Subject: 100 W servo motor for our feeder axes

We build feeder and indexing axes for a large maker of electronics assembly machines. We need a 100 W AC servo motor for them, 100,000 a year. Our customer reopens the price every year, so please aim at €55 each, with both cables fitted.

The motor makes short moves all day: 0.32 N m at 3000 rpm, 0.95 N m at peak, and up to 6000 rpm. Our amplifier runs from 200 to 230 V and gives the motor 106 V three-phase at 0.8 A rated, 2.4 A peak. It must know the shaft's angle as soon as power returns, resolve 0.01°, and go on counting turns on the amplifier's battery while the supply is off.

The machine fixes the front: a 40 mm square flange, 5 mm thick; a pilot of 30 h7, 2.5 mm high; two 4.5 mm holes on one diagonal, on a 46 mm circle, for M4 cap screws put in from behind; and an 8 h6 shaft that ends 25 mm from the flange face, with at least 20 mm of it plain. The shaft's tip takes 88 N across and 59 N inward. The bearings should last 30,000 hours at 3000 rpm under that.

Behind the flange face we have 95 mm. From the shaft's axis we have 36 mm on the connector side and 23 mm on the other three. The motor may weigh 650 g without cables. Both cables have 6.2 mm jackets, must unplug at the motor, leave to the rear and stand a 60 N pull.

It sits on an aluminium plate in air up to 40 °C. We need IP65 except where the shaft comes out, which our housing covers, and all metal of the motor's housing earthed through the power cable.

We expect the usual small-motor maker: winding, machining, painting and board assembly in house, with suppliers for mouldings, sheet metal, castings, forgings, extrusions, sintered parts, rubber, magnets and connectors.

# The design

**A stator behind a 40 mm flange**

The flange decides how thick the motor can be. An M4 cap head is 7 mm across and must drop in behind each mounting hole, 23 mm from the axis. I relieve two corners of the frame for the heads. With a 37 mm bore, the wall left at each relief is 0.82 mm. A 38 mm bore would leave 0.32 mm, so 37 it is.

That thin wall settles two more things. I consider one deep casting for flange and frame together, but 1° of draft over the frame's 44.5 mm takes 0.78 mm, nearly the whole wall. The relieved section is constant, so the frame is an extrusion in 6063, sawn and bored, between two A380 die-cast brackets. Nor can the wall take a shrink fit. The stator slides in with 0.05 mm of play and is bonded with a heat-conducting compound. Peak torque puts 0.95 / 0.0185 = 51 N on about 4200 mm² of bond, or 0.012 MPa. A key in one of the full corners clocks the stator and backs up the bond.

Aluminium also keeps the housing light. A steel frame would add about 85 g, and zinc brackets over 50 g more.

**Torque from small slots**

I choose twelve teeth and ten poles, with one coil on each tooth. A distributed winding would need overlapping coils inserted and laced, which costs labour and copper in the end turns. The price aim rules it out.

Each side of a coil has about 6.7 mm² of room, and 74 turns of 0.25 mm wire, 0.29 mm over the enamel, fill 6.2 mm² even when neatly squared up. A needle working through a 1.5 mm slot mouth has no lane left. So the laminations are chains of segments, hinged at the rim. The stack is opened out, wound in layers, rolled shut and welded along the key. This again serves the price: one stamped part and a fast winder. A ring-shaped board drops onto 24 terminal pins and joins the coils in star, instead of hand wiring.

A phase has four coils, so 296 turns. With an estimated 0.83 T peak in the gap, the flux per pole is 2 × 0.012 × 0.0365 × 0.83 / 5 = 0.145 mWb. The voltage at 3000 rpm is 4.44 × 250 × 296 × 0.933 × 0.000145 = about 44.5 V a phase. Torque at 0.8 A is then 3 × 44.5 × 0.8 / 314 = 0.34 N m. At 2.4 A I expect about 0.98 N m, because the steel begins to saturate. Both margins are small, and iron loss, friction and the weaker field of hot magnets still come off; I must work these out.

The copper loses 3 × 0.8² × 9.6 = 18 W cold, and more when hot. The wire carries 16 A/mm², which it can only do if the heat gets out. So both coil ends are potted in filled epoxy, and the heat goes through the bond, frame and flange into the customer's plate.

The rotor has two rows of ten crowned magnets on stamped mild-steel plates. A turned core would need its magnet ribs milled; the die gives them for nothing. Twelve slots and ten poles cog every 6°, so the rows are staggered by 3°. A 0.15 mm glass band holds the magnets and leaves 0.3 mm to the stator.

**Which bearing holds the shaft**

The front bearing is a 6900 and the rear one a 608, centred 55.5 mm apart. The 88 N acts 28 mm ahead of the front one, which takes 88 × 83.5 / 55.5 = 132 N; the rear takes 44 N. Along the shaft, the rear one carries the 59 N and a 30 N wave washer. With ratings of 2.7 and 3.3 kN they last about 47,000 and 38,000 hours. The C45 shaft is most stressed at its 8 mm shoulder, 22.3 mm from the tip: 88 × 22.3 / 50 = 39 MPa. The fillet raises that to about 65 MPa, well under the 250 or so that C45 stands in rotating bending.

Fixing the front bearing would put every length tolerance of flange, frame, bracket and shaft into the encoder's 0.5 mm gap. I fix the rear bearing, close to the encoder, and let the front one slide under the washer.

**Angle at power-up**

A housed encoder with its own bearings and coupling needs some 40 mm; behind the rear bearing I have about 30. So the motor's bearings carry the code disc, and the encoder is built from parts. An on-axis magnetic chip would be cheaper, but its own errors are usually tenths of a degree, and the rotor's field is near.

A glass disc has 512 lines, 0.70° each, and a code track that tells which line is under the head. For 0.01° each line must be divided by 70, which sine and cosine signals allow. The disc is nudged true to 0.002 mm on the turning shaft. At the track's 8.7 mm radius that still means 0.013°, so an error table is stored as well. A magnet in the hub's end and a sensor on the board count turns from the battery. That sensor and the chips that read the detector aren't in the model yet.

Base and cover are moulded in flame-retardant PBT with 30 % glass. Pegs on the base locate it on the bracket and the board on it, so nobody adjusts them.

**Cables, water and earth**

A cable leaving straight up would need at least 25 mm to bend, and I have 16 mm above the body. Each cable therefore enters a low hood from the rear, and its cores run straight on into the plug. A peg lets each hood seat only one way round. The connectors are bought. A brass sleeve crimped on the jacket takes the pull, and a rubber bush seals the outlet.

Nitrile gaskets under the cover and hoods are squeezed by about a quarter, against hard stops. The joints between brackets and frame carry a liquid gasket that peels off. Since the frame is painted, the earth lead's lug sits on a serrated washer; since the joints carry sealant, a spring pin bites into bare metal on both sides of each.

**Putting it together**

The stator is wound, potted and bonded into the frame. The magnets would snatch the rotor sideways, so the stator is lowered over it on guides. The rear bearing, already in its bracket, is pressed on by its inner ring, with the force taken at the shaft's tip. Two M3 × 60 screws tie the brackets together. Their heads lie outside the encoder cover, so the cover comes off without opening the motor. The signal leads have a loop for that. Hoods and cables can be changed in the field; a new code disc must be centred and calibrated at the factory.

**What the customer gets**

- Flange, pilot, holes and shaft: met, at the sizes asked; 21.1 mm of the shaft are plain, between its chamfer and its fillet.
- 0.32 and 0.95 N m at 0.8 and 2.4 A: to be tested; I expect 0.34 and 0.98, less the losses named above. If that falls short, the stack must grow; 12 mm of length are free.
- 106 V at the rating: to be tested. Back-voltage and resistance need (44.5 + 0.8 × 9.6) × 1.73 = 90 V, before inductance, which is still to be worked out, also for 6000 rpm.
- 6000 rpm: to be tested. The back-voltage is 154 V between lines, and the supply may be only 200 V.
- Angle at power-up, 0.01°, turns on battery: disc, detector and magnet provided; the missing chips must be added, then all tested.
- Bearing life of 30,000 hours: met by calculation, 38,000 at the worse bearing.
- Length: met, 82.8 of 95 mm over the encoder cable's bush.
- Connector side: met, 32.4 of 36 mm. Other sides: met, 20.6 of 23 mm over the cover's screw ribs.
- Mass: met, at most 560 of 650 g by estimate.
- Cables that unplug and leave to the rear: met.
- 60 N pull: to be tested. The sleeve holds 150 N, but a rubber flange lies between it and the hood. If the rubber creeps, the brass must bear on the hood itself.
- 40 °C air: winding temperature to be calculated, then tested, against 130 °C for the class B liners and resin.
- IP65: to be tested. The shaft has an open gap of 0.4 mm, as the brief allows.
- Earthed housing: provided, resistance to be tested.
- €55: not costed; parts and labour must be priced at 100,000 a year before release. The single-tooth coils, hinged stack, connection board and moulded encoder parts serve it.

The weak spots are the 0.82 mm webs, the hot winding, and the tie screws, which have only about 3.6 mm of thread in aluminium. The webs need a tolerance agreed with the extruder, the screws a tightening torque proved on cast brackets. The balance rings also hold little putty, so the rotor must be built true.

design.py (build123d, millimetres) builds the pieces and their assembly, and ends with product, the parts list, where each made piece names the folder of its shop programs. Its other words: bodies: what moves as one, the first standing still; joins: how the copies of a body hold; joints: a tree, each at 0 in the pose drawn; flexible: thin and springy; cables: drawn only; order: each copy with the way it comes from, and how far; show: about six seconds of the product at work; stands: false if it is held, hung or bolted down; mounted: what a wall, door or bench holds; in_place: wound, tied or threaded where it sits; yearly: how many are made in a year; spec: the ratings, loads, sizes and flows of such a product; drives: what moves each axis; tools: tool points with their payload. Part 1 of 2:

FILE: design.py
"""100 W AC servo motor with a 40 mm flange: 12 teeth, 10 poles, absolute optical encoder.

The motor's own frame has z along the shaft, from the flange face to the rear, and y toward the connectors.
The deck is the side that carries the connectors: its y runs along the shaft and its z points outward.
"""
import math

from build123d import *


# Flange and shaft end: servo flange 40, pilot 30 h7, two M4 on PCD 46, shaft 8 h6 x 25
FLANGE = 40
HALF = FLANGE / 2
FLANGE_T = 5
FLANGE_R = 3
PILOT_D = 29.99
PILOT_H = 2.5
UNDERCUT_D, UNDERCUT = 32, 0.2
FACE_STEP_D, FACE_STEP = 36.2, 0.1
MOUNT_PCD, MOUNT_D = 46, 4.5
TIE_PCD, TIE_HOLE_D, TIE_LENGTH = 47.5, 3.4, 60
TIE_BOSS_END, TIE_BOSS_AT, TIE_BOSS_W = 61, 16.5, 5.8  # the corners under the tie screws belong to the rear bracket
SHAFT_D, SHAFT_OUT = 7.995, 25
SHAFT_CHAMFER = 0.5
COLLAR_D, COLLAR_Z, COLLAR_R = 9.6, -2.7, 0.8
SHAFT_HOLE_D = 10.4
CENTRE_D, CENTRE_MOUTH, CENTRE_DEPTH = 2, 4.2, 4.5  # DIN 332 A

# Stations along the shaft
FRAME_END = 49.5
BRACKET_END = 56
COVER_Z = 56.8
BODY_LENGTH = 82.4
LEAD_IN = 0.3

# Frame: the reliefs clear the heads of the M4 mounting screws
FRAME_RELIEF = (12.2, 12.2, 5)  # wall in x, wall in y, radius
FRAME_R, LIP_R = 2, 1
FRAME_BORE, FRAME_REAR_BORE = 37, 36.4
SPIGOT_H, SPIGOT_PLAY = 1.8, 0.03
NOTCH_X, NOTCH_W, NOTCH_Y, NOTCH_R = 3.25, 6.4, 41.6, 2  # on the deck, for the phase leads
DECK_SCREW_X, BASE_SCREW_Y, EARTH_SCREW_Y = 11.5, 37.4, 44.3
DECK_THREAD, DECK_DRILL = 3.7, 4.3
SIDE_SCREWS = [(-5, 38.6), (-5, 43.4)]  # on the deck, for the far side of the power base
KEY_ANGLE, KEY_W, KEY_TO, KEY_R, KEY_PLAY = -45, 9, 20.5, 0.8, 0.3  # clocks the stator and backs up its bond
# A spring pin bites into bare metal on both sides of each joint: it earths the bracket to the frame, and clocks it
EARTH_PIN_AT, EARTH_PIN_D, EARTH_PIN_L, EARTH_PIN_OUT = (-17.3, 13), 1.5, 8, 3
EARTH_PIN_WALL, EARTH_PIN_TAPER, EARTH_PIN_SLOT, EARTH_PIN_ROOM = 0.3, 0.35, 0.18, 0.4  # ISO 8752

# Brackets
CAST_DRAFT, CORE_DRAFT, CAST_R = 1, 3, 0.8
FRONT_FLOOR, FRONT_POCKET_R, FRONT_BOSS_R, FRONT_BOSS_END = 2.9, 17.6, 12.6, 5.2  # room for the coil ends
REAR_FLOOR, REAR_POCKET_R, REAR_LIP_D = 53.9, 17.45, 18.6
REAR_RELIEFS = ((12.3, 12.3, 5), (13.3, 14.3, 3.5))  # at its front and at its rear face
REAR_STEPS = ((12.9, 14.2, 3), (13.1, 14.4, 3))  # the fuller corner under the encoder plug
PLATFORM_D, PLATFORM_END, PLATFORM_LEAD_IN = 35.6, 62, 1.2  # holds the rear bearing, carries the encoder and guides the cover
CORING_R, CORING_W, CORING_FLOOR, LUG_ANGLE = 14.35, 2.7, 56.5, 15  # pockets between the platform's holes
LEAD_GROOVE_Y = (13.5, 18.9)
SPACER_D, COVER_THREAD, COVER_DRILL = 3.5, 5.5, 6.1  # the cover is screwed down onto three spacers, which set the gasket's squeeze

# Bearings: bore, inner ring, inside of the outer ring, outside, width. Each lasts over 35,000 hours at 3000 rpm under the rated loads
FRONT_BEARING = (10, 13.8, 14.3, 22, 6)  # 6900
REAR_BEARING = (8, 12.5, 13, 22, 7)  # 608
SEAT_TIGHT = 0.005  # k5 on the shaft
FRONT_SEAT_PLAY, REAR_SEAT_PLAY = 0.01, 0.02  # the front ring slides, the rear one is bonded
WASHER_OD, WASHER_ID, WASHER_T, WASHER_H, WASHER_PRESS = 21.6, 17.8, 0.3, 1.2, 0.2
WASHER_Z = -1.2
FRONT_BEARING_Z = WASHER_Z + WASHER_H
FRONT_BEARING_END = FRONT_BEARING_Z + FRONT_BEARING[4]
REAR_BEARING_Z = PLATFORM_END - REAR_BEARING[4]
RETAINER_T, RETAINER_D, RETAINER_BORE = 1.2, 33.4, 14.5
PLATFORM_HOLE_R, PLATFORM_THREAD, PLATFORM_DRILL, RETAINER_ANGLE = 13.2, 5, 5.8, 135
M2_CLEAR, M2_CORE = 2.4, 1.6

# Stator: radial sizes are measured along a tooth
TEETH = 12
TOOTH_PITCH = 360 / TEETH
SLOT_SLOPE, SLOT_COS = math.tan(math.radians(TOOTH_PITCH / 2)), math.cos(math.radians(TOOTH_PITCH / 2))
STATOR_D, STATOR_BORE = FRAME_BORE - 0.05, 24  # a bonded slip fit, which leaves the frame's thin webs unstrained
LAMINATION_T, LAMINATIONS = 0.5, 73  # the press stacks to length, within half a sheet
STACK = LAMINATION_T * LAMINATIONS
STACK_Z = 10
STACK_END = STACK_Z + STACK
TOOTH_W, SLOT_TOP, SLOT_FLOOR, SLOT_MOUTH, SLOT_R = 2.8, 12.8, 16.2, 1.5, 0.25
HINGE_D, HINGE_WEB, SLIT = 0.6, 0.35, 0.02
HINGE_R = (STATOR_D - HINGE_D) / 2 - HINGE_WEB
PEG_AT, PEG_SIZE, PEG_TIGHT, PEG_H, PEG_LEAD_IN = 17.4, (0.8, 1.6), 0.08, 1.5, 0.2
LINER_T, LINER_PROUD, LINER_FROM, LINER_GAP = 0.15, 1.5, 12.15, 0.04
SADDLE_H, SADDLE_R, FOOT_H, FOOT_W = 1.9, 0.3, 0.8, 3
INNER_WALL, OUTER_WALL = (12.1, 4.8, 3.7), (17, 6.4, 4.7)  # radius of the back, width, height
REBATE_H = LINER_PROUD + 0.1
PIN_W, PIN_HOLE_D, PIN_L, PIN_AT, PIN_SIDE, PIN_FOOT = 0.35, 0.4, 4, 12.47, 1.7, 1.9
KEY_PIN_AT, KEY_PIN_FOOT, KEY_PIN_ANGLE = 16.53, 2.2, 90
COIL_FROM, COIL_TO, COIL_R = SLOT_TOP + LINER_T, SLOT_FLOOR - LINER_T, 0.4
WIRE_D, WRAP_D, WRAP_H = 0.29, 0.9, 0.6
RESIN_R, RESIN_SKIN, RESIN_CAP, RESIN_LIP_R = 17.1, 0.3, 1.2, 11.2
RESIN_BELT_R, RESIN_BELT, RESIN_BAR = 18.15, 1, (0.7, 1.1)
STAR_BOARD_ID, STAR_BOARD_OD, STAR_BOARD_T, STAR_BOARD_FLAT = 23, 33.2, 0.8, 15.4
STAR_BOARD_Z = STACK_END + OUTER_WALL[2]
STAR_HOLE_D, PHASE_PAD_R = 0.7, 14.3
PHASE_D, PHASE_BEND, PHASE_DIP = 0.8, 2.5, 20  # the phase leads: diameter, bend radius, and their slope through the frame's notch
PHASE_Z = STAR_BOARD_Z + STAR_BOARD_T + PHASE_D / 2

# Rotor
POLES, STAGGER = 10, 3
CORE_BORE, CORE_D, CORE_TIGHT = 12, 19.5, 0.05
# The press stacks each core to length, within half a plate. The rear core is a plate longer than its magnets, so that the front core seats on steel and its ribs stay off them
PLATE_T, PLATES, REAR_CORE_PLATES = 1, 18, 19
MAGNET_L, CORE_L = PLATE_T * PLATES, PLATE_T * (PLATES + REAR_CORE_PLATES)
CORE_RIB_W, CORE_RIB_H = 0.5, 0.3
MAGNET_T, MAGNET_EDGE, MAGNET_GAP = 1.8, 0.7, 0.7
ROTOR_D = 23.4
CROWN_D = CORE_D + 2 * MAGNET_T
BALANCE_T, BALANCE_BORE, BALANCE_HOLES, BALANCE_HOLE_D, BALANCE_PCD = 2, 12.15, 8, 1.6, 17.6
CORE_Z = STACK_Z + (STACK - CORE_L) / 2
ROTOR_Z, ROTOR_END = CORE_Z - BALANCE_T, CORE_Z + CORE_L + BALANCE_T
STOP_D, STOP_L, NECK_D = 14, 1.5, 11
SHAFT_END = 64.3
HUB_SCREW_D, HUB_SCREW_L, HUB_SCREW_CORE, HUB_THREAD, HUB_DRILL = 2.5, 6, 2.05, 5.8, 7

# Encoder: pegs locate the base on the bracket and the board on the base
MOULD_DRAFT = 0.6
BASE_Z = PLATFORM_END + RETAINER_T
BASE_D, BASE_WALL, BASE_FLAT, BASE_HOLE_D, HEAD_HOLE_D = 33.4, 1.2, 14.5, 11.6, 4.3
BASE_TOP = BASE_Z + BASE_WALL
BASE_ANGLE = 45
BASE_PEG_ANGLES, BASE_PEG_HOLE_D, BASE_PEG_L, BASE_PEG_DRILL = (0, 170), 2, 3.2, 4
BOARD_PEG_ANGLES, BOARD_PEG_R, BOARD_PEG_HOLE_D, BOARD_PEG_L, BOARD_PEG_BOSS_D = (-24, 204), 14.7, 1.5, 1.6, 2.6
PEG_PLAY, PEG_RELIEF = 0.03, 0.15
POST_AT, POST_D, POST_HOLE_D, POST_HOLE_DEPTH = 13.9, 4, 1.65, 5.6
TRACK_R = 8.7
LED_D, LED_H, LED_LEADS, LED_LEAD_H, LED_LEAD_L = 3.2, 4, 1.3, 0.8, 2.6
TOWER_D, TOWER_H, TOWER_SLOT = 5.4, 2.6, 2.2
LED_WIRE_R, LED_HOLE_D = 13.5, 0.5
HUB_NOSE_D, HUB_BORE, HUB_FLANGE_D, HUB_PILOT_D = 10.6, 8.02, 13, 9.8
HUB_BORE_END, HUB_SCREW_Z, HUB_FLANGE_Z, HUB_END = 64.6, 65.5, 67.6, 71
HUB_HOLE_D, HUB_COUNTERBORE_D = 2.7, 5
DISC_D, DISC_BORE, DISC_T, DISC_Z = 22, 10, 1, 68.9  # 0.5 under the grating
TURN_MAGNET = (8, 4, 3)  # outside, hole, height
TURN_MAGNET_PLAY = 0.05
BOARD_D, BOARD_FLAT, BOARD_T, BOARD_Z, BOARD_HOLE_D = 33, 14.4, 1.2, 73.6, 2.2  # the flats let the cover's socket pass with 2 to spare
DETECTOR_W, DETECTOR_H, GRATING_W, GRATING_T = 4, 2.7, 3.6, 0.5
HEADER_X, HEADER_Y, HEADER_SIZE = 3.5, 10.6, (8, 4.4, 2.9)

# Encoder cover
COVER_WALL, COVER_RELIEF, COVER_EDGE_R = 1.8, (12.9, 12.9, 3.7), 0.6
COVER_SCREWS = [(9.7, -18.3), (-18.3, 9.7), (17.6, 10.6)]
RIB_D, RIB_INSIDE_D, RIB_END, COVER_HOLE_D = 4.6, 5.2, 77, 2.2
HEAD_ROOM_R, HEAD_ROOM_WALL = 2.5, 1.5
GASKET_WEB, BEAD_INSET, BEAD_W, BEAD_H = 0.8, 0.4, 1, 1.05  # the gasket before it is squeezed; its bead follows the cover's wall
CUFF_T, CUFF_H = 0.8, 3  # the gasket's cuffs, which are stretched over the tie screws' bosses

# Connectors, on the deck
PAD_H, PAD_R = 2.2, 1.5
POWER_FLANGE, ENCODER_FLANGE = (1.2, 0.8, 0.2), (2, PAD_R, 0.7)  # thickness, radius of the corners, radius of the top edge
HOOD_H, HOOD_CHAMFER, HOOD_WALL, HOOD_R, HOOD_DRAFT = 10.2, 2, 1.3, 1.6, 1
POWER_PAD = (6.5, 41, 28, 20)  # middle x, y, width, length
POWER_HOOD = (6.3, 41, 18.2, 14.8)
POWER_SCREWS = [(POWER_HOOD[0] + i * 10.9, POWER_HOOD[1] + j * 6.2) for i in (-1, 1) for j in (-1, 1)]
BASE_LIP = 1.5  # the power base wraps the frame's corner
ENCODER_PAD = (-7.4, 68.7, 25.2, 23.8)
ENCODER_HOOD = (-6.8, 68.7, 22, 15)
ENCODER_SCREWS = [(-11, 59.2), (0.5, 59.2), (-10.3, 78.2)]
POWER_PEG, ENCODER_PEG, HOOD_PEG_D, HOOD_PEG_L, HOOD_PEG_HOLE_D = (17.8, 41), (-17, 59), 2, 1.6, 2.3  # each hood seats one way round only
PAD_UNDERSIDE = -1.2  # where the encoder pad overhangs the corner
POWER_OUTLET_X, ENCODER_OUTLET_X, OUTLET_Z, OUTLET_D, OUTLET_BORE, OUTLET_L = 9, -2.2, 7.1, 10, 8, 6
GASKET_W, GASKET_T, GASKET_TIGHT = 0.9, 1.45, 0.2  # width, free height, and the oversize that keeps it in its groove
GROOVE_W, GROOVE_DEPTH, GROOVE_INSET, GROOVE_R, GROOVE_RIB = 1.4, 1.1, 0.3, 1.6, 0.8  # the grooves lie under the hoods' walls
GROOVE_Z = PAD_H - GROOVE_DEPTH
INSERT_D, INSERT_L, INSERT_HOLE_DEPTH = 2.6, 2, 2.6
HOOD_SCREW_D, HOOD_SCREW_CORE, HOOD_SCREW_HEAD, HOOD_SINK_D, HOOD_HOLE_D, SHORT_SCREW_L, LONG_SCREW_L = 1.6, 1.25, 3, 3.6, 1.8, 3, 4  # ISO 7046
SOCKET_TOP, PIN_H = 2.9, 3.5
POWER_SOCKET, SOCKET_FLANGE, SOCKET_PLAY = (4.3, 39.2, 8.4, 4), 0.6, 0.1  # the base traps its flange on the deck
POWER_PITCH, PHASE_H = 2.1, 1.05
POWER_PINS = [(POWER_SOCKET[0] + POWER_PITCH * (i - 1.5), 38.4 + 1.6 * (i % 2)) for i in range(4)]  # U, V, W, earth
WELL_END, WELL_BAY = 46, (9.4, 35.1, 13.9, 46.9)  # the room in the base for the leads, and the corners of that for both screws
ENCODER_SOCKET = (-5, 67, 11, 5)
ENCODER_PINS = [(ENCODER_SOCKET[0] + 2 * (i - 2) + row, ENCODER_SOCKET[1] + 1.8 * (row - 0.5)) for row in (0, 1) for i in range(5 - row)]
POWER_PIN_D, ENCODER_PIN_D = 1, 0.6
PLUG_L, PLUG_TOP, PLUG_ARM = 6, 9.8, (1.2, 5)
SOCKET_DEPTH, SOCKET_RIM = 3.4, 0.7  # the encoder socket reaches into the cover
LUG_T, LUG_D, LUG_BARREL_D, LUG_BARREL_L = 0.8, 4.2, 1.8, 3
LOCK_WASHER = (4.5, 2.2, 0.3)  # DIN 6798 A, pressed flat
CABLE_D, BUSH_D, BUSH_NOSE_D, BUSH_OUT, BUSH_FLANGE_T = 6.2, 8.3, 7.8, 2, 0.8
FERRULE_D, FERRULE_L, FERRULE_FLANGE_T = 6.7, 4.5, 0.6
ANCHOR_W, ANCHOR_BELOW, ANCHOR_ABOVE = 9.6, 4.2, 2.5  # the flanges of bush and ferrule, about the cable
LABEL_T = 0.1

MOTOR = Location(Plane(origin=(0, 0, HALF), x_dir=(0, 0, -1), z_dir=(0, 1, 0)))
DECK = Plane(origin=(0, HALF, 0), x_dir=(-1, 0, 0), z_dir=(0, 1, 0))
UP = (Align.CENTER, Align.CENTER, Align.MIN)
DOWN = (Align.CENTER, Align.CENTER, Align.MAX)


def polar(radius, angle):
    return radius * math.cos(math.radians(angle)), radius * math.sin(math.radians(angle))


def pair(radius, angle):
    return [polar(radius, angle), polar(radius, angle + 180)]


def slope(angle):
    return math.tan(math.radians(angle))


MOUNT_HOLES = pair(MOUNT_PCD / 2, 45)
TIE_HOLES = pair(TIE_PCD / 2, 135)
RETAINER_SCREWS = pair(PLATFORM_HOLE_R, RETAINER_ANGLE)
BASE_SCREWS = pair(PLATFORM_HOLE_R, BASE_ANGLE)
BASE_PEGS = [polar(PLATFORM_HOLE_R, angle) for angle in BASE_PEG_ANGLES]
BOARD_PEGS = [polar(BOARD_PEG_R, angle) for angle in BOARD_PEG_ANGLES]
POSTS = pair(POST_AT, 0)
TERMINALS = [(PIN_AT, -PIN_SIDE), (PIN_AT, PIN_SIDE)]
PHASE_PADS = [(-x, math.sqrt(PHASE_PAD_R**2 - x**2)) for x, _ in POWER_PINS[:3]]


def rounded(corners, plane=Plane.XY):
    """A sketch through corners (x, y) or (x, y, radius)."""
    with BuildSketch(plane) as sketch:
        Polygon(*[c[:2] for c in corners], align=None)
        for x, y, radius in (c for c in corners if len(c) == 3):
            fillet(sketch.vertices().sort_by_distance((x, y, 0))[0], radius)
    return sketch.sketch


def section(corners):
    """Half the section of a round piece, through corners (r, z)."""
    return rounded(corners, Plane.XZ)


def oblong(x, y, width, length, radius, plane=Plane.XY, grow=0):
    with BuildSketch(plane) as sketch:
        with Locations((x, y)):
            RectangleRounded(width + 2 * grow, length + 2 * grow, radius)
    return sketch.sketch


def square_with(half, corners, lip=LIP_R):
    """The corners of a square body, anticlockwise from +x +y: each has a radius or a relief (wall in x, wall in y, radius)."""
    points = []
    for (i, j), corner in zip(((1, 1), (-1, 1), (-1, -1), (1, -1)), corners):
        if isinstance(corner, tuple):
            x, y, radius = corner
            points += [(i * half, j * y, lip), (i * x, j * y, radius), (i * x, j * half, lip)][:: i * j]
        else:
            points.append((i * half, j * half, corner))
    return points


def blind_thread(d, core, thread, drill):
    """Section of a tapped blind hole, from z = 0 down."""
    return [(0, 0), (0, -drill - core / 2 / slope(59)), (core / 2, -drill), (core / 2, -thread), (d / 2, -thread), (d / 2, 0)]


def blind_hole(d, depth):
    """Section of a drilled blind hole, from z = 0 down."""
    return [(0, 0), (0, -depth - d / 2 / slope(59)), (d / 2, -depth), (d / 2, 0)]


def hole_tool(corners):
    with BuildPart() as tool:
        revolve(section(corners), Axis.Z)
    return tool.part


def drafted_pin(d, length, draft=MOULD_DRAFT):
    """A round feature that stands on z = 0 and narrows upward."""
    return hole_tool([(0, 0), (d / 2, 0), (d / 2 - length * slope(draft), length), (0, length)])


def ring(outside, bore, height):
    with BuildPart() as part:
        Cylinder(outside / 2, height, align=UP)
        Cylinder(bore / 2, height, align=UP, mode=Mode.SUBTRACT)
    return part.part


# ---------------------------------------------------------------- housing

FRAME_OUTLINE = square_with(HALF, (FRAME_RELIEF, FRAME_R, FRAME_RELIEF, FRAME_R))


def front_pocket(top):
    """The cast ring pocket that takes the front coil ends."""
    lean = slope(CORE_DRAFT)
    return [(FRONT_BOSS_R - (top - FRONT_BOSS_END) * lean, top), (FRONT_BOSS_R + (FRONT_BOSS_END - FRONT_FLOOR) * lean, FRONT_FLOOR, CAST_R),
            (FRONT_POCKET_R - (FLANGE_T + SPIGOT_H - FRONT_FLOOR) * lean, FRONT_FLOOR, CAST_R), (FRONT_POCKET_R + (top - FLANGE_T - SPIGOT_H) * lean, top)]


def face_steps():
    """The undercut round the pilot and the shallow step outside it, so that the machine's face seats on the flange's rim."""
    inner, outer = UNDERCUT_D / 2, FACE_STEP_D / 2
    return [(PILOT_D / 2, UNDERCUT), (inner - 3 * (UNDERCUT - FACE_STEP), UNDERCUT), (inner, FACE_STEP), (outer - 3 * FACE_STEP, FACE_STEP), (outer, 0)]


def earth_pin_hole(face, depth, way):
    """A hole for a spring pin in the joint face at z = face; way is 1 toward the rear."""
    return Pos(*EARTH_PIN_AT, face) * hole_tool([(r, -way * z) for r, z in blind_hole(EARTH_PIN_D, depth)])


def make_front_bracket():
    spigot, top = (FRAME_BORE - SPIGOT_PLAY) / 2, FLANGE_T + SPIGOT_H
    pilot, seat = PILOT_D / 2, (FRONT_BEARING[3] + FRONT_SEAT_PLAY) / 2
    with BuildPart() as bracket:
        extrude(oblong(0, 0, FLANGE, FLANGE, FLANGE_R), amount=FLANGE_T, taper=CAST_DRAFT)
        revolve(section([(0, -PILOT_H), (pilot - LEAD_IN, -PILOT_H), (pilot, LEAD_IN - PILOT_H), (pilot, 1), (spigot, 1), (spigot, top - LEAD_IN), (spigot - LEAD_IN, top), (0, top)]), Axis.Z)
        revolve(section([(pilot, 0), *face_steps()[::-1]]), Axis.Z, mode=Mode.SUBTRACT)
        revolve(section(front_pocket(top)), Axis.Z, mode=Mode.SUBTRACT)
        # shaft hole and bearing seat
        revolve(section([(0, -PILOT_H), (SHAFT_HOLE_D / 2, -PILOT_H), (SHAFT_HOLE_D / 2, WASHER_Z), (seat, WASHER_Z), (seat, FRONT_BOSS_END - LEAD_IN), (seat + LEAD_IN, FRONT_BOSS_END),
                         (FRONT_BOSS_R + 1, FRONT_BOSS_END), (FRONT_BOSS_R + 1, top), (0, top)]), Axis.Z, mode=Mode.SUBTRACT)
        with Locations(*MOUNT_HOLES):
            Hole(MOUNT_D / 2)
        with Locations(Plane.YX):
            with Locations(*TIE_HOLES):
                CounterSinkHole(3 / 2, TIE_HOLE_D / 2, counter_sink_angle=90)  # M3
        add(earth_pin_hole(FLANGE_T, EARTH_PIN_OUT + EARTH_PIN_ROOM, -1), mode=Mode.SUBTRACT)
    return bracket.part


def stator_key(play=0):
    start = FRAME_BORE / 2 - 2
    return oblong((start + KEY_TO) / 2, 0, KEY_TO - start, KEY_W, KEY_R, Plane.XY.rotated((0, 0, KEY_ANGLE)), play)


def make_frame():
    front, rear = FRAME_BORE / 2, FRAME_REAR_BORE / 2
    with BuildPart() as frame:
        extrude(rounded(FRAME_OUTLINE, Plane.XY.offset(FLANGE_T)), amount=FRAME_END - FLANGE_T)
        # the step in the bore stops the stator
        revolve(section([(0, FLANGE_T), (front + LEAD_IN, FLANGE_T), (front, FLANGE_T + LEAD_IN), (front, STACK_END), (rear, STACK_END),
                         (rear, FRAME_END - LEAD_IN), (rear + LEAD_IN, FRAME_END), (0, FRAME_END)]), Axis.Z, mode=Mode.SUBTRACT)
        with Locations(*TIE_HOLES):
            Cylinder(TIE_HOLE_D / 2, FRAME_END, align=UP, mode=Mode.SUBTRACT)
        extrude(stator_key(KEY_PLAY), amount=FRAME_END, mode=Mode.SUBTRACT)
        extrude(oblong(NOTCH_X, FRAME_END, NOTCH_W, 2 * (FRAME_END - NOTCH_Y), NOTCH_R, DECK), amount=-HALF / 4, mode=Mode.SUBTRACT)
        with Locations(DECK):
            with Locations((DECK_SCREW_X, BASE_SCREW_Y), (DECK_SCREW_X, EARTH_SCREW_Y)):
                add(hole_tool(blind_thread(2, M2_CORE, DECK_THREAD, DECK_DRILL)), mode=Mode.SUBTRACT)
            with Locations(*SIDE_SCREWS):
                Hole(HOOD_SCREW_D / 2, DECK_DRILL)  # M1.6, through the wall
        for face, way in ((FLANGE_T, 1), (FRAME_END, -1)):
            add(earth_pin_hole(face, EARTH_PIN_L - EARTH_PIN_OUT, way), mode=Mode.SUBTRACT)
    return frame.part


def rear_outline(z):
    """The rear bracket's outline, which fills out toward the cover."""
    share = (z - FRAME_END) / (BRACKET_END - FRAME_END)
    step, relief = (tuple(a + (b - a) * share for a, b in zip(*ends)) for ends in (REAR_STEPS, REAR_RELIEFS))
    return rounded(square_with(HALF - (BRACKET_END - z) * slope(CAST_DRAFT), (step, FRAME_R, relief, FRAME_R)), Plane.XY.offset(z))


def tie_boss(x, y, z):
    """The section of the boss under a tie screw's head, which fills the corner beside the cover."""
    width = TIE_BOSS_W - 2 * (z - BRACKET_END) * slope(CAST_DRAFT)
    return oblong(math.copysign(TIE_BOSS_AT, x), math.copysign(TIE_BOSS_AT, y), width, width, FRAME_R, Plane.XY.offset(z))


def rear_block(start):
    """The rear bracket's cast outside, with the ribs and spacers that take the cover's screws and the bosses under the tie screws."""
    length = BRACKET_END - start
    with BuildPart() as block:
        loft([rear_outline(start), rear_outline(BRACKET_END)], ruled=True)
        with Locations(*[(x, y, start) for x, y in COVER_SCREWS[:2]]):
            Cone(RIB_D / 2 - length * slope(CAST_DRAFT), RIB_D / 2, length, align=UP)
        with Locations(*[(x, y, BRACKET_END) for x, y in COVER_SCREWS]):
            add(drafted_pin(SPACER_D, COVER_Z - BRACKET_END, CORE_DRAFT))
        for x, y in TIE_HOLES:
            loft([tie_boss(x, y, z) for z in (BRACKET_END, TIE_BOSS_END)], ruled=True)
    return block.part


def platform_outside():
    shoulder = PLATFORM_END - PLATFORM_LEAD_IN
    return [(PLATFORM_D / 2, BRACKET_END), (PLATFORM_D / 2 - (shoulder - BRACKET_END) * slope(CAST_DRAFT), shoulder), (RETAINER_D / 2, PLATFORM_END)]


def platform_coring(above=0):
    """The cast pockets between the platform's screws and pegs, up to so far above its face."""
    lugs = sorted([*BASE_PEG_ANGLES, *(angle + turn for angle in (BASE_ANGLE, RETAINER_ANGLE) for turn in (0, 180))])
    with BuildPart() as coring:
        for start, end in zip(lugs, lugs[1:] + [lugs[0] + 360]):
            with BuildSketch(Plane.XY.offset(PLATFORM_END + above)):
                SlotArc(CenterArc((0, 0), CORING_R, start + LUG_ANGLE, end - start - 2 * LUG_ANGLE, mode=Mode.PRIVATE), CORING_W + 2 * above * slope(CORE_DRAFT))
            extrude(amount=PLATFORM_END + above - CORING_FLOOR, dir=(0, 0, -1), taper=CORE_DRAFT)
        fillet(coring.edges().group_by(Axis.Z)[0], CAST_R)
    return coring.part


def rear_pocket():
    """The cast pocket over the connection board."""
    start = FRAME_END - SPIGOT_H
    return [(0, start), (REAR_POCKET_R, start), (REAR_POCKET_R - (REAR_FLOOR - start) * slope(CORE_DRAFT), REAR_FLOOR, CAST_R), (0, REAR_FLOOR)]


def lead_groove():
    """The groove in the pocket's wall that the three phase leads bend through."""
    inner, outer = LEAD_GROOVE_Y
    with BuildPart() as groove:
        extrude(oblong(-NOTCH_X, (inner + outer) / 2, NOTCH_W, outer - inner, CAST_R, Plane.XY.offset(FRAME_END - SPIGOT_H)), amount=REAR_FLOOR - FRAME_END + SPIGOT_H, taper=CAST_DRAFT)
    return groove.part


def make_rear_bracket():
    spigot, start, seat = (FRAME_REAR_BORE - SPIGOT_PLAY) / 2, FRAME_END - SPIGOT_H, (REAR_BEARING[3] + REAR_SEAT_PLAY) / 2
    with BuildPart() as bracket:
        add(rear_block(FRAME_END))
        revolve(section([(0, start), (spigot - LEAD_IN, start), (spigot, start + LEAD_IN), (spigot, FRAME_END), (0, FRAME_END)]), Axis.Z)
        revolve(section([(0, BRACKET_END), *platform_outside(), (0, PLATFORM_END)]), Axis.Z)
        revolve(section(rear_pocket()), Axis.Z, mode=Mode.SUBTRACT)
        # bearing seat, open to the rear
        revolve(section([(0, start), (REAR_LIP_D / 2, start), (REAR_LIP_D / 2, REAR_BEARING_Z), (seat, REAR_BEARING_Z), (seat, PLATFORM_END - LEAD_IN), (seat + LEAD_IN, PLATFORM_END),
                         (0, PLATFORM_END)]), Axis.Z, mode=Mode.SUBTRACT)
        add([lead_groove(), platform_coring(), earth_pin_hole(FRAME_END, EARTH_PIN_OUT + EARTH_PIN_ROOM, 1)], mode=Mode.SUBTRACT)
        with Locations(*[(x, y, TIE_BOSS_END) for x, y in TIE_HOLES]):
            Hole(TIE_HOLE_D / 2)
        with Locations(Plane.XY.offset(PLATFORM_END)):
            with Locations(*RETAINER_SCREWS, *BASE_SCREWS):
                add(hole_tool(blind_thread(2, M2_CORE, PLATFORM_THREAD, PLATFORM_DRILL)), mode=Mode.SUBTRACT)
            with Locations(*BASE_PEGS):
                add(hole_tool(blind_hole(BASE_PEG_HOLE_D, BASE_PEG_DRILL)), mode=Mode.SUBTRACT)
        with Locations(*[(x, y, COVER_Z) for x, y in COVER_SCREWS]):
            add(hole_tool(blind_thread(2, M2_CORE, COVER_THREAD, COVER_DRILL)), mode=Mode.SUBTRACT)
    return bracket.part


def make_bearing_retainer():
    # it also shields the turn sensor from the rotor's field
    with BuildPart() as retainer:
        add(ring(RETAINER_D, RETAINER_BORE, RETAINER_T))
        with Locations(*RETAINER_SCREWS, *BASE_SCREWS, *BASE_PEGS):
            Hole(M2_CLEAR / 2)
    return retainer.part


def make_earth_pin():
    with BuildPart() as pin:
        Cylinder(EARTH_PIN_D / 2, EARTH_PIN_L, align=UP)
        chamfer(pin.edges().filter_by(GeomType.CIRCLE), EARTH_PIN_TAPER, EARTH_PIN_WALL / 2)
        Cylinder(EARTH_PIN_D / 2 - EARTH_PIN_WALL, EARTH_PIN_L, align=UP, mode=Mode.SUBTRACT)
        with Locations((0, -EARTH_PIN_D / 2)):
            Box(EARTH_PIN_SLOT, EARTH_PIN_D, EARTH_PIN_L, align=UP, mode=Mode.SUBTRACT)
    return pin.part


# ---------------------------------------------------------------- stator


def mirrored(side):
    """Both sides of a slot from the side beside the tooth on +x; the last corner lies on the slot's middle line."""
    c, s = polar(1, TOOTH_PITCH)
    return side + [(x * c + y * s, x * s - y * c, *r) for x, y, *r in side[-2::-1]]


def slot_edge(along, gap=SLOT_MOUTH):
    """How far from a tooth's middle a gap begins that lies on the slot's middle line."""
    return along * SLOT_SLOPE - gap / 2 / SLOT_COS


def slot_outline():
    inside = STATOR_BORE / 2 - 1
    return mirrored([(inside, slot_edge(inside)), (SLOT_TOP, slot_edge(SLOT_TOP)), (SLOT_TOP, TOOTH_W / 2, SLOT_R), (SLOT_FLOOR, TOOTH_W / 2, SLOT_R), (SLOT_FLOOR, SLOT_FLOOR * SLOT_SLOPE)])[::-1]


HINGE_ANGLES = [KEY_ANGLE + k * TOOTH_PITCH for k in range(1, TEETH)]


def make_stator_lamination():
    # A chain of twelve segments: the yoke is sheared at each slot up to a hinge at the rim, and right through at the key.
    # The stack is opened out straight, wound tooth by tooth, rolled shut on a mandrel and laser-welded along the key; the bead isn't drawn
    with BuildPart() as lamination:
        with BuildSketch():
            Circle(STATOR_D / 2)
            add(stator_key())
            Circle(STATOR_BORE / 2, mode=Mode.SUBTRACT)
            with PolarLocations(0, TEETH):
                add(rounded(slot_outline()), mode=Mode.SUBTRACT)
            with PolarLocations(PEG_AT, TEETH):
                Rectangle(*PEG_SIZE, mode=Mode.SUBTRACT)
            with PolarLocations(HINGE_R, TEETH - 1, HINGE_ANGLES[0], 360 - TOOTH_PITCH):
                Circle(HINGE_D / 2, mode=Mode.SUBTRACT)
                Rectangle(HINGE_R - SLOT_FLOOR, SLIT, align=(Align.MAX, Align.CENTER), mode=Mode.SUBTRACT)
            with Locations(polar(KEY_TO, KEY_ANGLE)):
                Rectangle(2 * (KEY_TO - SLOT_FLOOR), SLIT, rotation=KEY_ANGLE, mode=Mode.SUBTRACT)
        extrude(amount=LAMINATION_T)
    return lamination.part


def liner_face(inset):
    top, flank, floor, r = SLOT_TOP + inset, TOOTH_W / 2 + inset, SLOT_FLOOR - inset, SLOT_R - inset
    mouth, middle = SLOT_MOUTH - 2 * inset, LINER_GAP + 2 * inset
    return [(LINER_FROM, slot_edge(LINER_FROM, mouth)), (top, slot_edge(top, mouth)), (top, flank, r), (floor, flank, r), (floor, slot_edge(floor, middle)), (SLOT_TOP, slot_edge(SLOT_TOP, middle))]


def make_slot_liner():
    # one for each coil side: it wraps the tooth's tip, stands proud of both ends of the stack, and is folded over the wound coil to part the phases
    with BuildPart() as liner:
        extrude(rounded(liner_face(0) + liner_face(LINER_T)[::-1]), amount=STACK / 2 + LINER_PROUD, both=True)
    return liner.part


def insulator_wall(wall, foot, lap):
    """A wall with a round back and a flat face at x = foot, which steps over the liners' ends to x = lap."""
    radius, width, height = wall
    end = math.sqrt(radius**2 - width**2 / 4)
    with BuildPart() as part:
        with BuildSketch():
            with BuildLine():
                back = ThreePointArc((end, -width / 2), (radius, 0), (end, width / 2))
                Polyline(back @ 1, (lap, width / 2), (lap, -width / 2), back @ 0)
            make_face()
        extrude(amount=height, dir=(0, 0, 1))
        with Locations(((foot + lap) / 2, 0)):
            Box(LINER_T, width, REBATE_H, align=UP, mode=Mode.SUBTRACT)
    return part.part


def insulator_body():
    side, foot = TOOTH_W / 2, PEG_AT + PEG_SIZE[0] / 2
    with BuildPart() as body:
        # the saddle that the wire turns over stands between the liners' ends, which lap it
        extrude(rounded([(-side, 0), (side, 0), (side, SADDLE_H, SADDLE_R), (-side, SADDLE_H, SADDLE_R)], Plane.YZ.offset(SLOT_TOP)), amount=SLOT_FLOOR - SLOT_TOP)
        add([insulator_wall(INNER_WALL, SLOT_TOP, COIL_FROM), insulator_wall(OUTER_WALL, SLOT_FLOOR, COIL_TO)])
        with Locations(((SLOT_FLOOR + foot) / 2, 0)):
            Box(foot - SLOT_FLOOR, FOOT_W, FOOT_H, align=UP)
    return body.part


def make_tooth_insulator():
    # its flat peg is a push fit in the stack, so that it can neither turn nor drop out
    with BuildPart() as insulator:
        add(insulator_body())
        with Locations((PEG_AT, 0)):
            Box(PEG_SIZE[0], PEG_SIZE[1] + PEG_TIGHT, PEG_H, align=DOWN)
        chamfer(insulator.faces().sort_by(Axis.Z)[0].edges(), PEG_LEAD_IN)
        with Locations(*[(x, y, PIN_FOOT) for x, y in TERMINALS], (KEY_PIN_AT, 0, KEY_PIN_FOOT)):
            Cylinder(PIN_HOLE_D / 2, PIN_L, align=UP, mode=Mode.SUBTRACT)
    return insulator.part


def make_terminal_pin():
    # square wire, driven into a round hole: only its corners cut into the plastic, and they hold the wrapped wire too
    with BuildPart() as pin:
        Box(PIN_W, PIN_W, PIN_L, align=UP)
        chamfer(pin.edges().filter_by(Plane.XY), PIN_W / 4)
    return pin.part


def coil_outline(along, build):
    """The coil's section across its tooth, so many millimetres of wire out from the liners and the saddles."""
    return oblong(0, STACK / 2, TOOTH_W + 2 * LINER_T, STACK + 2 * SADDLE_H, COIL_R + build, Plane.YZ.offset(along), build)


def coil_outside():
    wire_z = STACK + INNER_WALL[2] + WIRE_D / 2
    with BuildPart() as outside:
        loft([coil_outline(along, slot_edge(along, LINER_GAP + 2 * LINER_T) - TOOTH_W / 2 - LINER_T) for along in (COIL_FROM, COIL_TO)], ruled=True)
        # both ends are led over the inner wall and wrapped round their pins
        with Locations(*[(x, y, STACK + INNER_WALL[2]) for x, y in TERMINALS]):
            Cylinder(WRAP_D / 2, WRAP_H, align=UP)
        with Locations(*[(x, y, wire_z) for x, y in TERMINALS]):
            Box(COIL_TO - 1 - PIN_AT, WIRE_D, WIRE_D, align=(Align.MIN, Align.CENTER, Align.CENTER))
    return outside.part


def make_coil():
    # 74 turns in layers of ten and nine, with room for the thickest wire of its grade; neighbours are wound opposite ways. One body with both its ends
    with BuildPart() as coil:
        add(coil_outside())
        extrude(coil_outline(0, 0), amount=SLOT_FLOOR, mode=Mode.SUBTRACT)
        with Locations(*[(x, y, STACK) for x, y in TERMINALS]):
            Box(PIN_W, PIN_W, 2 * PIN_L, align=UP, mode=Mode.SUBTRACT)
    return coil.part


def star_board_outline():
    with BuildSketch() as outline:
        Circle(STAR_BOARD_OD / 2)
        Circle(STAR_BOARD_ID / 2, mode=Mode.SUBTRACT)
        with Locations((0, STAR_BOARD_FLAT)):
            Rectangle(STAR_BOARD_OD, STAR_BOARD_OD, align=(Align.CENTER, Align.MIN), mode=Mode.SUBTRACT)
    return outline.sketch


def make_connection_board():
    # it drops onto the terminal pins; only its flat passes the key pin, so it fits one way round
    with BuildPart() as board:
        extrude(star_board_outline(), amount=STAR_BOARD_T)
        with PolarLocations(0, TEETH):
            with Locations(*TERMINALS):
                Hole(STAR_HOLE_D / 2)
        with Locations(*PHASE_PADS):
            Hole(STAR_HOLE_D / 2)
    return board.part


def phase_channel(x, y):
    """Where a phase lead lies in the resin, from its pad round the board's flat."""
    z, wide = PHASE_Z - STACK_Z, PHASE_D + 0.1
    with BuildPart() as channel:
        with BuildSketch(Plane.XZ.offset(-STAR_BOARD_FLAT)) as lead_section:
            with Locations((x, z)):
                Circle(wide / 2)
        extrude(amount=STAR_BOARD_FLAT - y + wide / 2)
        revolve(lead_section.sketch, Axis((x, STAR_BOARD_FLAT, z - PHASE_BEND), (-1, 0, 0)), 90 - PHASE_DIP)
    return channel.part


def make_encapsulation():
    # covers both coil ends, the board and its joints, and closes the slot mouths; what soaks between wires and liners isn't drawn
    bore, boss = STATOR_BORE / 2, FRONT_BOSS_R + 0.6
    inner, outer = (wall[2] + RESIN_SKIN for wall in (INNER_WALL, OUTER_WALL))
    lip, top = STACK + INNER_WALL[2], STAR_BOARD_Z - STACK_Z + STAR_BOARD_T + RESIN_CAP
    lean = (STAR_BOARD_T + RESIN_CAP) * slope(CORE_DRAFT)  # round the board it narrows as the rear bracket's pocket does
    with BuildPart() as resin:
        revolve(section([(bore, 0), (RESIN_BELT_R, 0), (RESIN_BELT_R, -RESIN_BELT), (RESIN_R, -RESIN_BELT), (RESIN_R, -outer), (boss + outer - inner, -outer), (boss, -inner), (bore, -inner)]), Axis.Z)
        revolve(section([(bore, STACK), (RESIN_BELT_R, STACK), (RESIN_BELT_R, STACK + RESIN_BELT), (RESIN_R, STACK + RESIN_BELT), (RESIN_R, STAR_BOARD_Z - STACK_Z),
                         (RESIN_R - lean, top, RESIN_CAP / 2), (RESIN_LIP_R, top), (RESIN_LIP_R, lip), (bore, lip)]), Axis.Z)
        with BuildSketch(Plane.XY.offset(-REBATE_H)):  # the liners' ends
            RegularPolygon(SLOT_FLOOR, TEETH, major_radius=False, rotation=TOOTH_PITCH / 2)
        extrude(amount=STACK + 2 * REBATE_H, mode=Mode.SUBTRACT)
        with Locations((0, 0, -REBATE_H)):
            with PolarLocations(bore + 0.1, TEETH, TOOTH_PITCH / 2):
                Box(*RESIN_BAR, STACK + 2 * REBATE_H, align=(Align.MIN, Align.CENTER, Align.MIN))
        with Locations((0, 0, STAR_BOARD_Z - STACK_Z)):
            add(extrude(star_board_outline(), amount=STAR_BOARD_T, mode=Mode.PRIVATE), mode=Mode.SUBTRACT)
        with PolarLocations(0, TEETH):
            add(coil_outside(), mode=Mode.SUBTRACT)
            with Locations(Rot(180, 0, 0), Pos(0, 0, STACK)):
                add(insulator_body(), mode=Mode.SUBTRACT)
            with Locations(*[(x, y, STACK + PIN_FOOT) for x, y in TERMINALS]):
                Box(PIN_W, PIN_W, PIN_L, align=UP, mode=Mode.SUBTRACT)
        with Locations((*polar(KEY_PIN_AT, KEY_PIN_ANGLE), STACK + KEY_PIN_FOOT)):
            Box(PIN_W, PIN_W, PIN_L, align=UP, mode=Mode.SUBTRACT)
        add([phase_channel(x, y) for x, y in PHASE_PADS], mode=Mode.SUBTRACT)
    return resin.part


# ---------------------------------------------------------------- rotor


def shaft_front():
    """The shaft's outline (r, z) from its tip to the collar that stops the rotor."""
    end, seat, core = SHAFT_D / 2, (FRONT_BEARING[0] + SEAT_TIGHT) / 2, (CORE_BORE + CORE_TIGHT) / 2
    return [(end - SHAFT_CHAMFER, -SHAFT_OUT), (end, SHAFT_CHAMFER - SHAFT_OUT), (end, COLLAR_Z, COLLAR_R - 0.1), (COLLAR_D / 2, COLLAR_Z), (COLLAR_D / 2, FRONT_BEARING_Z - 0.6), (seat, FRONT_BEARING_Z),
            (seat, FRONT_BEARING_END), (core - LEAD_IN, FRONT_BEARING_END), (core, FRONT_BEARING_END + 2 * LEAD_IN), (core, ROTOR_END), (STOP_D / 2, ROTOR_END)]


def shaft_rear():
    """The same from the rear end."""
    seat = (REAR_BEARING[0] + SEAT_TIGHT) / 2
    return [(seat - LEAD_IN, SHAFT_END), (seat, SHAFT_END - LEAD_IN), (seat, REAR_BEARING_Z), (NECK_D / 2, REAR_BEARING_Z), (NECK_D / 2, ROTOR_END + STOP_L, 0.5), (STOP_D / 2, ROTOR_END + STOP_L)]


def make_shaft():
    cone = (CENTRE_MOUTH - CENTRE_D) / 2 / slope(30)
    with BuildPart() as shaft:
        revolve(section([(0, -SHAFT_OUT), *shaft_front(), *shaft_rear()[::-1], (0, SHAFT_END)]), Axis.Z)
        with Locations((0, 0, -SHAFT_OUT)):
            add(hole_tool([(0, 0), (CENTRE_MOUTH / 2, 0), (CENTRE_D / 2, cone), (CENTRE_D / 2, CENTRE_DEPTH), (0, CENTRE_DEPTH + CENTRE_D / 2 / slope(59))]), mode=Mode.SUBTRACT)
        with Locations((0, 0, SHAFT_END)):
            add(hole_tool(blind_thread(HUB_SCREW_D, HUB_SCREW_CORE, HUB_THREAD, HUB_DRILL)), mode=Mode.SUBTRACT)
    return shaft.part


def core_outline():
    with BuildSketch() as outline:
        Circle(CORE_D / 2)
        with PolarLocations(CORE_D / 2, POLES, 180 / POLES):  # ribs that space the magnets
            Rectangle(2 * CORE_RIB_H, CORE_RIB_W)
    return outline.sketch


def make_rotor_plate():
    with BuildPart() as plate:
        extrude(core_outline(), amount=PLATE_T)
        Hole(CORE_BORE / 2)
    return plate.part


def make_magnet():
    # crowned, for a sinusoidal field
    inner, half = CORE_D / 2, 180 / POLES - math.degrees(MAGNET_GAP / CORE_D)
    with BuildPart() as magnet:
        with BuildSketch():
            with BuildLine():
                back = ThreePointArc(polar(inner, half), (inner, 0), polar(inner, -half))
                crown = ThreePointArc(polar(inner + MAGNET_EDGE, -half), (inner + MAGNET_T, 0), polar(inner + MAGNET_EDGE, half))
                Line(back @ 1, crown @ 0)
                Line(crown @ 1, back @ 0)
            make_face()
        extrude(amount=MAGNET_L, dir=(0, 0, 1))
    return magnet.part


def make_balance_ring():
    with BuildPart() as balance:
        add(ring(CROWN_D, BALANCE_BORE, BALANCE_T))
        with PolarLocations(BALANCE_PCD / 2, BALANCE_HOLES):  # for balancing putty
            Hole(BALANCE_HOLE_D / 2)
    return balance.part


def make_magnet_band():
    return ring(ROTOR_D, CROWN_D, ROTOR_END - ROTOR_Z)


def inner_ring(bearing):
    return ring(bearing[1], bearing[0], bearing[4])


def outer_ring(bearing):
    with BuildPart() as outer:
        add(ring(bearing[3], bearing[2], bearing[4]))
        chamfer(outer.edges().filter_by(GeomType.CIRCLE).sort_by(SortBy.RADIUS)[-2:], LEAD_IN)
    return outer.part


def make_front_inner_ring():
    return inner_ring(FRONT_BEARING)


def make_front_outer_ring():
    return outer_ring(FRONT_BEARING)


def make_rear_inner_ring():
    return inner_ring(REAR_BEARING)


def make_rear_outer_ring():
    return outer_ring(REAR_BEARING)


def make_wave_washer():
    # 2.1 high when free; its crests are drawn a part of that into the bearing's outer ring
    wave = (WASHER_H + WASHER_PRESS - WASHER_T) / 2
    rims = [Edge.make_spline([(*polar(d / 2, a), wave + wave * math.cos(math.radians(3 * a))) for a in range(0, 360, 10)], periodic=True) for d in (WASHER_ID, WASHER_OD)]
    with BuildPart() as washer:
        extrude(Face.make_surface_from_curves(*rims), amount=WASHER_T, dir=(0, 0, 1))
    return washer.part

# ---------------------------------------------------------------- encoder


def flatted(radius, flat, z):
    with BuildSketch(Plane.XY.offset(z)) as outline:
        Circle(radius)
        with Locations((0, flat)):
            Rectangle(2 * radius, radius, align=(Align.CENTER, Align.MIN), mode=Mode.SUBTRACT)
    return outline.sketch


def peg_pair(places, hole_d, length):
    """Two locating pegs that stand on z = 0; the second is relieved toward the first, so that their distance may stray."""
    radius = (hole_d - PEG_PLAY) / 2
    peg = hole_tool([(0, 0), (radius, 0), (radius, length - LEAD_IN), (radius - LEAD_IN, length), (0, length)])
    with BuildPart() as relieved:
        add(peg)
        Box(2 * (radius - PEG_RELIEF), hole_d, length, align=UP, mode=Mode.INTERSECT)
    (x0, y0), (x1, y1) = places
    return [Pos(x0, y0) * peg, Pos(x1, y1) * Rot(0, 0, math.degrees(math.atan2(y1 - y0, x1 - x0))) * relieved.part]


def make_encoder_base():
    lean, outer, height = slope(MOULD_DRAFT), BASE_D / 2, BOARD_Z - BASE_TOP
    with BuildPart() as base:
        extrude(flatted(outer, BASE_FLAT, BASE_Z), amount=BOARD_Z - BASE_Z, taper=MOULD_DRAFT)
        extrude(flatted(outer - BASE_WALL, BASE_FLAT - BASE_WALL, BOARD_Z), amount=-height, taper=MOULD_DRAFT, mode=Mode.SUBTRACT)
        # posts and pegs for the board, and the LED's holder
        with Locations(Plane.XY.offset(BASE_TOP)):
            for places, d in ((POSTS, POST_D), (BOARD_PEGS, BOARD_PEG_BOSS_D)):
                with Locations(*places):
                    add(drafted_pin(d + 2 * height * lean, height))
            with Locations((0, -TRACK_R)):
                add(drafted_pin(TOWER_D, TOWER_H))
                Cone(LED_D / 2 + 0.03, LED_D / 2 + 0.08, TOWER_H, align=UP, mode=Mode.SUBTRACT)
        extrude(oblong(0, -TRACK_R - TOWER_D / 3, TOWER_SLOT, TOWER_D / 2, 0.2, Plane.XY.offset(BASE_TOP)), amount=TOWER_H, taper=-1, mode=Mode.SUBTRACT)
        with Locations(*[Pos(x, y, BOARD_Z) * Rot(180, 0, 0) for x, y in POSTS]):
            add(drafted_pin(POST_HOLE_D + 0.05, POST_HOLE_DEPTH), mode=Mode.SUBTRACT)
        with Locations((0, 0, BOARD_Z)):
            add(peg_pair(BOARD_PEGS, BOARD_PEG_HOLE_D, BOARD_PEG_L))
        with Locations(Pos(0, 0, BASE_Z) * Rot(180, 0, 0)):
            add(peg_pair([(x, -y) for x, y in BASE_PEGS], BASE_PEG_HOLE_D, BASE_PEG_L))
        # holes in the floor for the hub, the base's screws and the heads of the retainer's
        with Locations(Plane.XY.offset(BASE_Z)):
            for places, d in (([(0, 0)], BASE_HOLE_D), (BASE_SCREWS, M2_CLEAR), (RETAINER_SCREWS, HEAD_HOLE_D)):
                with Locations(*places):
                    Cylinder(d / 2, BASE_WALL, align=UP, mode=Mode.SUBTRACT)
    return base.part


def make_disc_hub():
    nose, bore, pocket, floor = HUB_NOSE_D / 2, HUB_BORE / 2, (TURN_MAGNET[0] + TURN_MAGNET_PLAY) / 2, HUB_END - TURN_MAGNET[2]
    with BuildPart() as hub:
        revolve(section([(bore + LEAD_IN, PLATFORM_END), (nose, PLATFORM_END), (nose, HUB_FLANGE_Z, 0.4), (HUB_FLANGE_D / 2, HUB_FLANGE_Z), (HUB_FLANGE_D / 2, DISC_Z), (HUB_PILOT_D / 2, DISC_Z),
                         (HUB_PILOT_D / 2, HUB_END - LEAD_IN), (HUB_PILOT_D / 2 - LEAD_IN, HUB_END), (pocket, HUB_END), (pocket, floor), (HUB_COUNTERBORE_D / 2, floor), (HUB_COUNTERBORE_D / 2, HUB_SCREW_Z),
                         (HUB_HOLE_D / 2, HUB_SCREW_Z), (HUB_HOLE_D / 2, HUB_BORE_END), (bore, HUB_BORE_END), (bore, PLATFORM_END + LEAD_IN)]), Axis.Z)
    return hub.part


def make_code_disc():
    # its hole has room round the hub's pilot: it is nudged true to 0.002 under a camera on the turning shaft, and then fixed with UV glue
    return ring(DISC_D, DISC_BORE, DISC_T)


def make_turn_magnet():
    with BuildPart() as magnet:
        add(ring(*TURN_MAGNET))
        fillet(magnet.edges().filter_by(GeomType.CIRCLE), 0.2)
    return magnet.part


def make_led():
    with BuildPart() as led:
        Cylinder(LED_D / 2, LED_H, align=UP)
        fillet(led.edges().sort_by(Axis.Z)[-1], LED_D / 2 - 0.2)
        with BuildSketch(Plane.XZ):
            with Locations((LED_LEADS / 2, LED_LEAD_H), (-LED_LEADS / 2, LED_LEAD_H)):
                Rectangle(0.4, 0.4)
        extrude(amount=LED_LEAD_L)
    return led.part


def make_detector():
    with BuildPart() as detector:
        Box(DETECTOR_W, DETECTOR_W, DETECTOR_H, align=DOWN)
    return detector.part


def make_grating():
    # set on the soldered detector under a camera, from the board's peg holes
    with BuildPart() as grating:
        Box(GRATING_W, GRATING_W, GRATING_T, align=DOWN)
    return grating.part


def make_encoder_board():
    with BuildPart() as board:
        extrude(flatted(BOARD_D / 2, BOARD_FLAT, 0), amount=BOARD_T)
        with Locations(*POSTS):
            Hole(BOARD_HOLE_D / 2)
        with Locations(*BOARD_PEGS):
            Hole(BOARD_PEG_HOLE_D / 2)
        with Locations((LED_LEADS / 2, -LED_WIRE_R), (-LED_LEADS / 2, -LED_WIRE_R)):
            Hole(LED_HOLE_D / 2)
    return board.part


def make_board_connector():
    # JST SH, six ways; header and keyed plug as one body
    with BuildPart() as connector:
        Box(*HEADER_SIZE, align=UP)
        with Locations((0, HEADER_SIZE[1] / 2, HEADER_SIZE[2] / 2)):
            Box(HEADER_SIZE[0] - 1, 2, HEADER_SIZE[2] - 0.8)
    return connector.part


def head_room(x, y, grow=0):
    """The open corner that the head of a cover screw stands in."""
    size = 4 * HEAD_ROOM_R
    reach = size / 2 - HEAD_ROOM_R
    with BuildPart() as room:
        extrude(oblong(x + math.copysign(reach, x), y + math.copysign(reach, y), size, size, HEAD_ROOM_R + grow, Plane.XY.offset(RIB_END - grow), grow), amount=size, taper=-MOULD_DRAFT)
    return room.part


def cover_corners(inset=0):
    x, y, radius = COVER_RELIEF
    return square_with(HALF - inset, [(x - inset, y - inset, radius + inset)] * 4)


def cover_outline(z, wall=0):
    """The cover's outline at z with its draft, or the outline that lies a wall inside it."""
    return rounded(cover_corners(wall + (z - COVER_Z) * slope(MOULD_DRAFT)), Plane.XY.offset(z))


def cover_room(grow=0):
    """The inside of the cover."""
    wall = COVER_WALL - grow
    with BuildPart() as room:
        loft([cover_outline(COVER_Z, wall), cover_outline(BODY_LENGTH - wall, wall)], ruled=True)
        fillet(room.faces().sort_by(Axis.Z)[-1].edges(), COVER_EDGE_R)
        for x, y in COVER_SCREWS:
            add(head_room(x, y, HEAD_ROOM_WALL - grow), mode=Mode.SUBTRACT)
    return room.part


def groove_band(hood, inset, width, plane=Plane.XY):
    """A band that runs inset inside the outer wall of a hood's gasket groove."""
    with BuildSketch(plane) as band:
        add(oblong(*hood, GROOVE_R - inset, grow=-GROOVE_INSET - inset))
        add(oblong(*hood, max(GROOVE_R - inset - width, 0.5), grow=-GROOVE_INSET - inset - width), mode=Mode.SUBTRACT)
    return band.sketch


def cover_openings():
    """The gasket's groove, the socket's recess and window, and the holes for the inserts and the hood's peg in the encoder pad."""
    top = DECK.offset(PAD_H)
    with BuildPart() as openings:
        extrude(groove_band(ENCODER_HOOD, 0, GROOVE_W, top), amount=-GROOVE_DEPTH)
        extrude(oblong(*ENCODER_HOOD, 0.5, top, -GROOVE_INSET - GROOVE_W - GROOVE_RIB), amount=-GROOVE_DEPTH)
        extrude(oblong(*ENCODER_SOCKET, 0.6, top, 0.15), amount=-PAD_H - COVER_WALL - 0.6, taper=1)
        with Locations(top):
            with Locations(*ENCODER_SCREWS):
                Cylinder(INSERT_D / 2, INSERT_HOLE_DEPTH, align=DOWN)
            with Locations(ENCODER_PEG):
                Cylinder(HOOD_PEG_HOLE_D / 2, HOOD_PEG_L + 0.3, align=DOWN)
    return openings.part


def encoder_pad(z):
    """The section of the pad under the encoder hood, which overhangs one corner."""
    x, _, width, _ = ENCODER_PAD
    draft = (z - COVER_Z) * slope(MOULD_DRAFT)
    left, right, under = -x - width / 2 + draft, -x + width / 2 - draft, HALF + PAD_UNDERSIDE + draft
    return rounded([(left, under), (right, under, PAD_R), (right, HALF + PAD_H), (left, HALF + PAD_H)], Plane.XY.offset(z))


def make_encoder_cover():
    lean, rib = slope(MOULD_DRAFT), RIB_END - COVER_Z
    screws = [(x, y, COVER_Z) for x, y in COVER_SCREWS]
    with BuildPart() as room:
        add(cover_room())
        with Locations(*screws):
            Cone(RIB_INSIDE_D / 2, RIB_INSIDE_D / 2 + rib * lean, rib, align=UP, mode=Mode.SUBTRACT)
    with BuildPart() as cover:
        loft([cover_outline(COVER_Z), cover_outline(BODY_LENGTH)], ruled=True)
        fillet(cover.faces().sort_by(Axis.Z)[-1].edges(), COVER_EDGE_R)
        for x, y in COVER_SCREWS:
            add(head_room(x, y), mode=Mode.SUBTRACT)
        with Locations(*screws[:2]):
            add(drafted_pin(RIB_D, rib))
        loft([encoder_pad(COVER_Z), encoder_pad(COVER_Z + ENCODER_PAD[3])], ruled=True)
        add(room.part, mode=Mode.SUBTRACT)
        with Locations(*screws):
            mouth = COVER_HOLE_D / 2 + rib / 2 * lean  # the screw holes widen both ways from their middle
            add(hole_tool([(0, 0), (mouth, 0), (COVER_HOLE_D / 2, rib / 2), (mouth, rib), (0, rib)]), mode=Mode.SUBTRACT)
        add(cover_openings(), mode=Mode.SUBTRACT)
    return cover.part


def make_cover_gasket():
    start, end = TIE_BOSS_AT - TIE_BOSS_W / 2, HALF - CUFF_T
    with BuildSketch() as web:
        add(rounded(square_with(HALF, (COVER_RELIEF, FRAME_R, COVER_RELIEF, FRAME_R))))
        with PolarLocations(0, 2):
            add(oblong(-(start + end) / 2, (start + end) / 2, end - start, end - start, FRAME_R), mode=Mode.SUBTRACT)
        for x, y in COVER_SCREWS:  # notches round the spacers
            SlotCenterPoint((1.2 * x, 1.2 * y), (x, y), SPACER_D + 0.1, mode=Mode.SUBTRACT)
        Circle(PLATFORM_D / 2 + 0.05, mode=Mode.SUBTRACT)
    with BuildSketch() as bead:  # under the cover's wall, and inside its screws
        add(rounded(cover_corners(BEAD_INSET)))
        add(rounded(cover_corners(BEAD_INSET + BEAD_W)), mode=Mode.SUBTRACT)
        with Locations(*COVER_SCREWS):
            Circle(RIB_INSIDE_D / 2)
        add(web.sketch, mode=Mode.INTERSECT)
    with BuildSketch() as cuffs:  # on the outer sides of both bosses
        with Locations((-HALF, HALF), (HALF, -HALF)):
            Rectangle(2 * (HALF - start), 2 * (HALF - start))
        Circle(TIE_PCD / 2 - FRAME_R, mode=Mode.SUBTRACT)
        add(web.sketch, mode=Mode.INTERSECT)
    with BuildPart() as gasket:
        extrude(web.sketch, amount=GASKET_WEB)
        extrude(bead.sketch, amount=BEAD_H)
        extrude(cuffs.sketch, amount=CUFF_H)
    return gasket.part


# ---------------------------------------------------------------- connectors, in the deck's frame


def socket_flange(play=0):
    """The flange on the front and both sides of the power socket."""
    x, y, width, length = POWER_SOCKET
    return oblong(x, y - SOCKET_FLANGE, width + 2 * SOCKET_FLANGE, length, 0.5, grow=play)
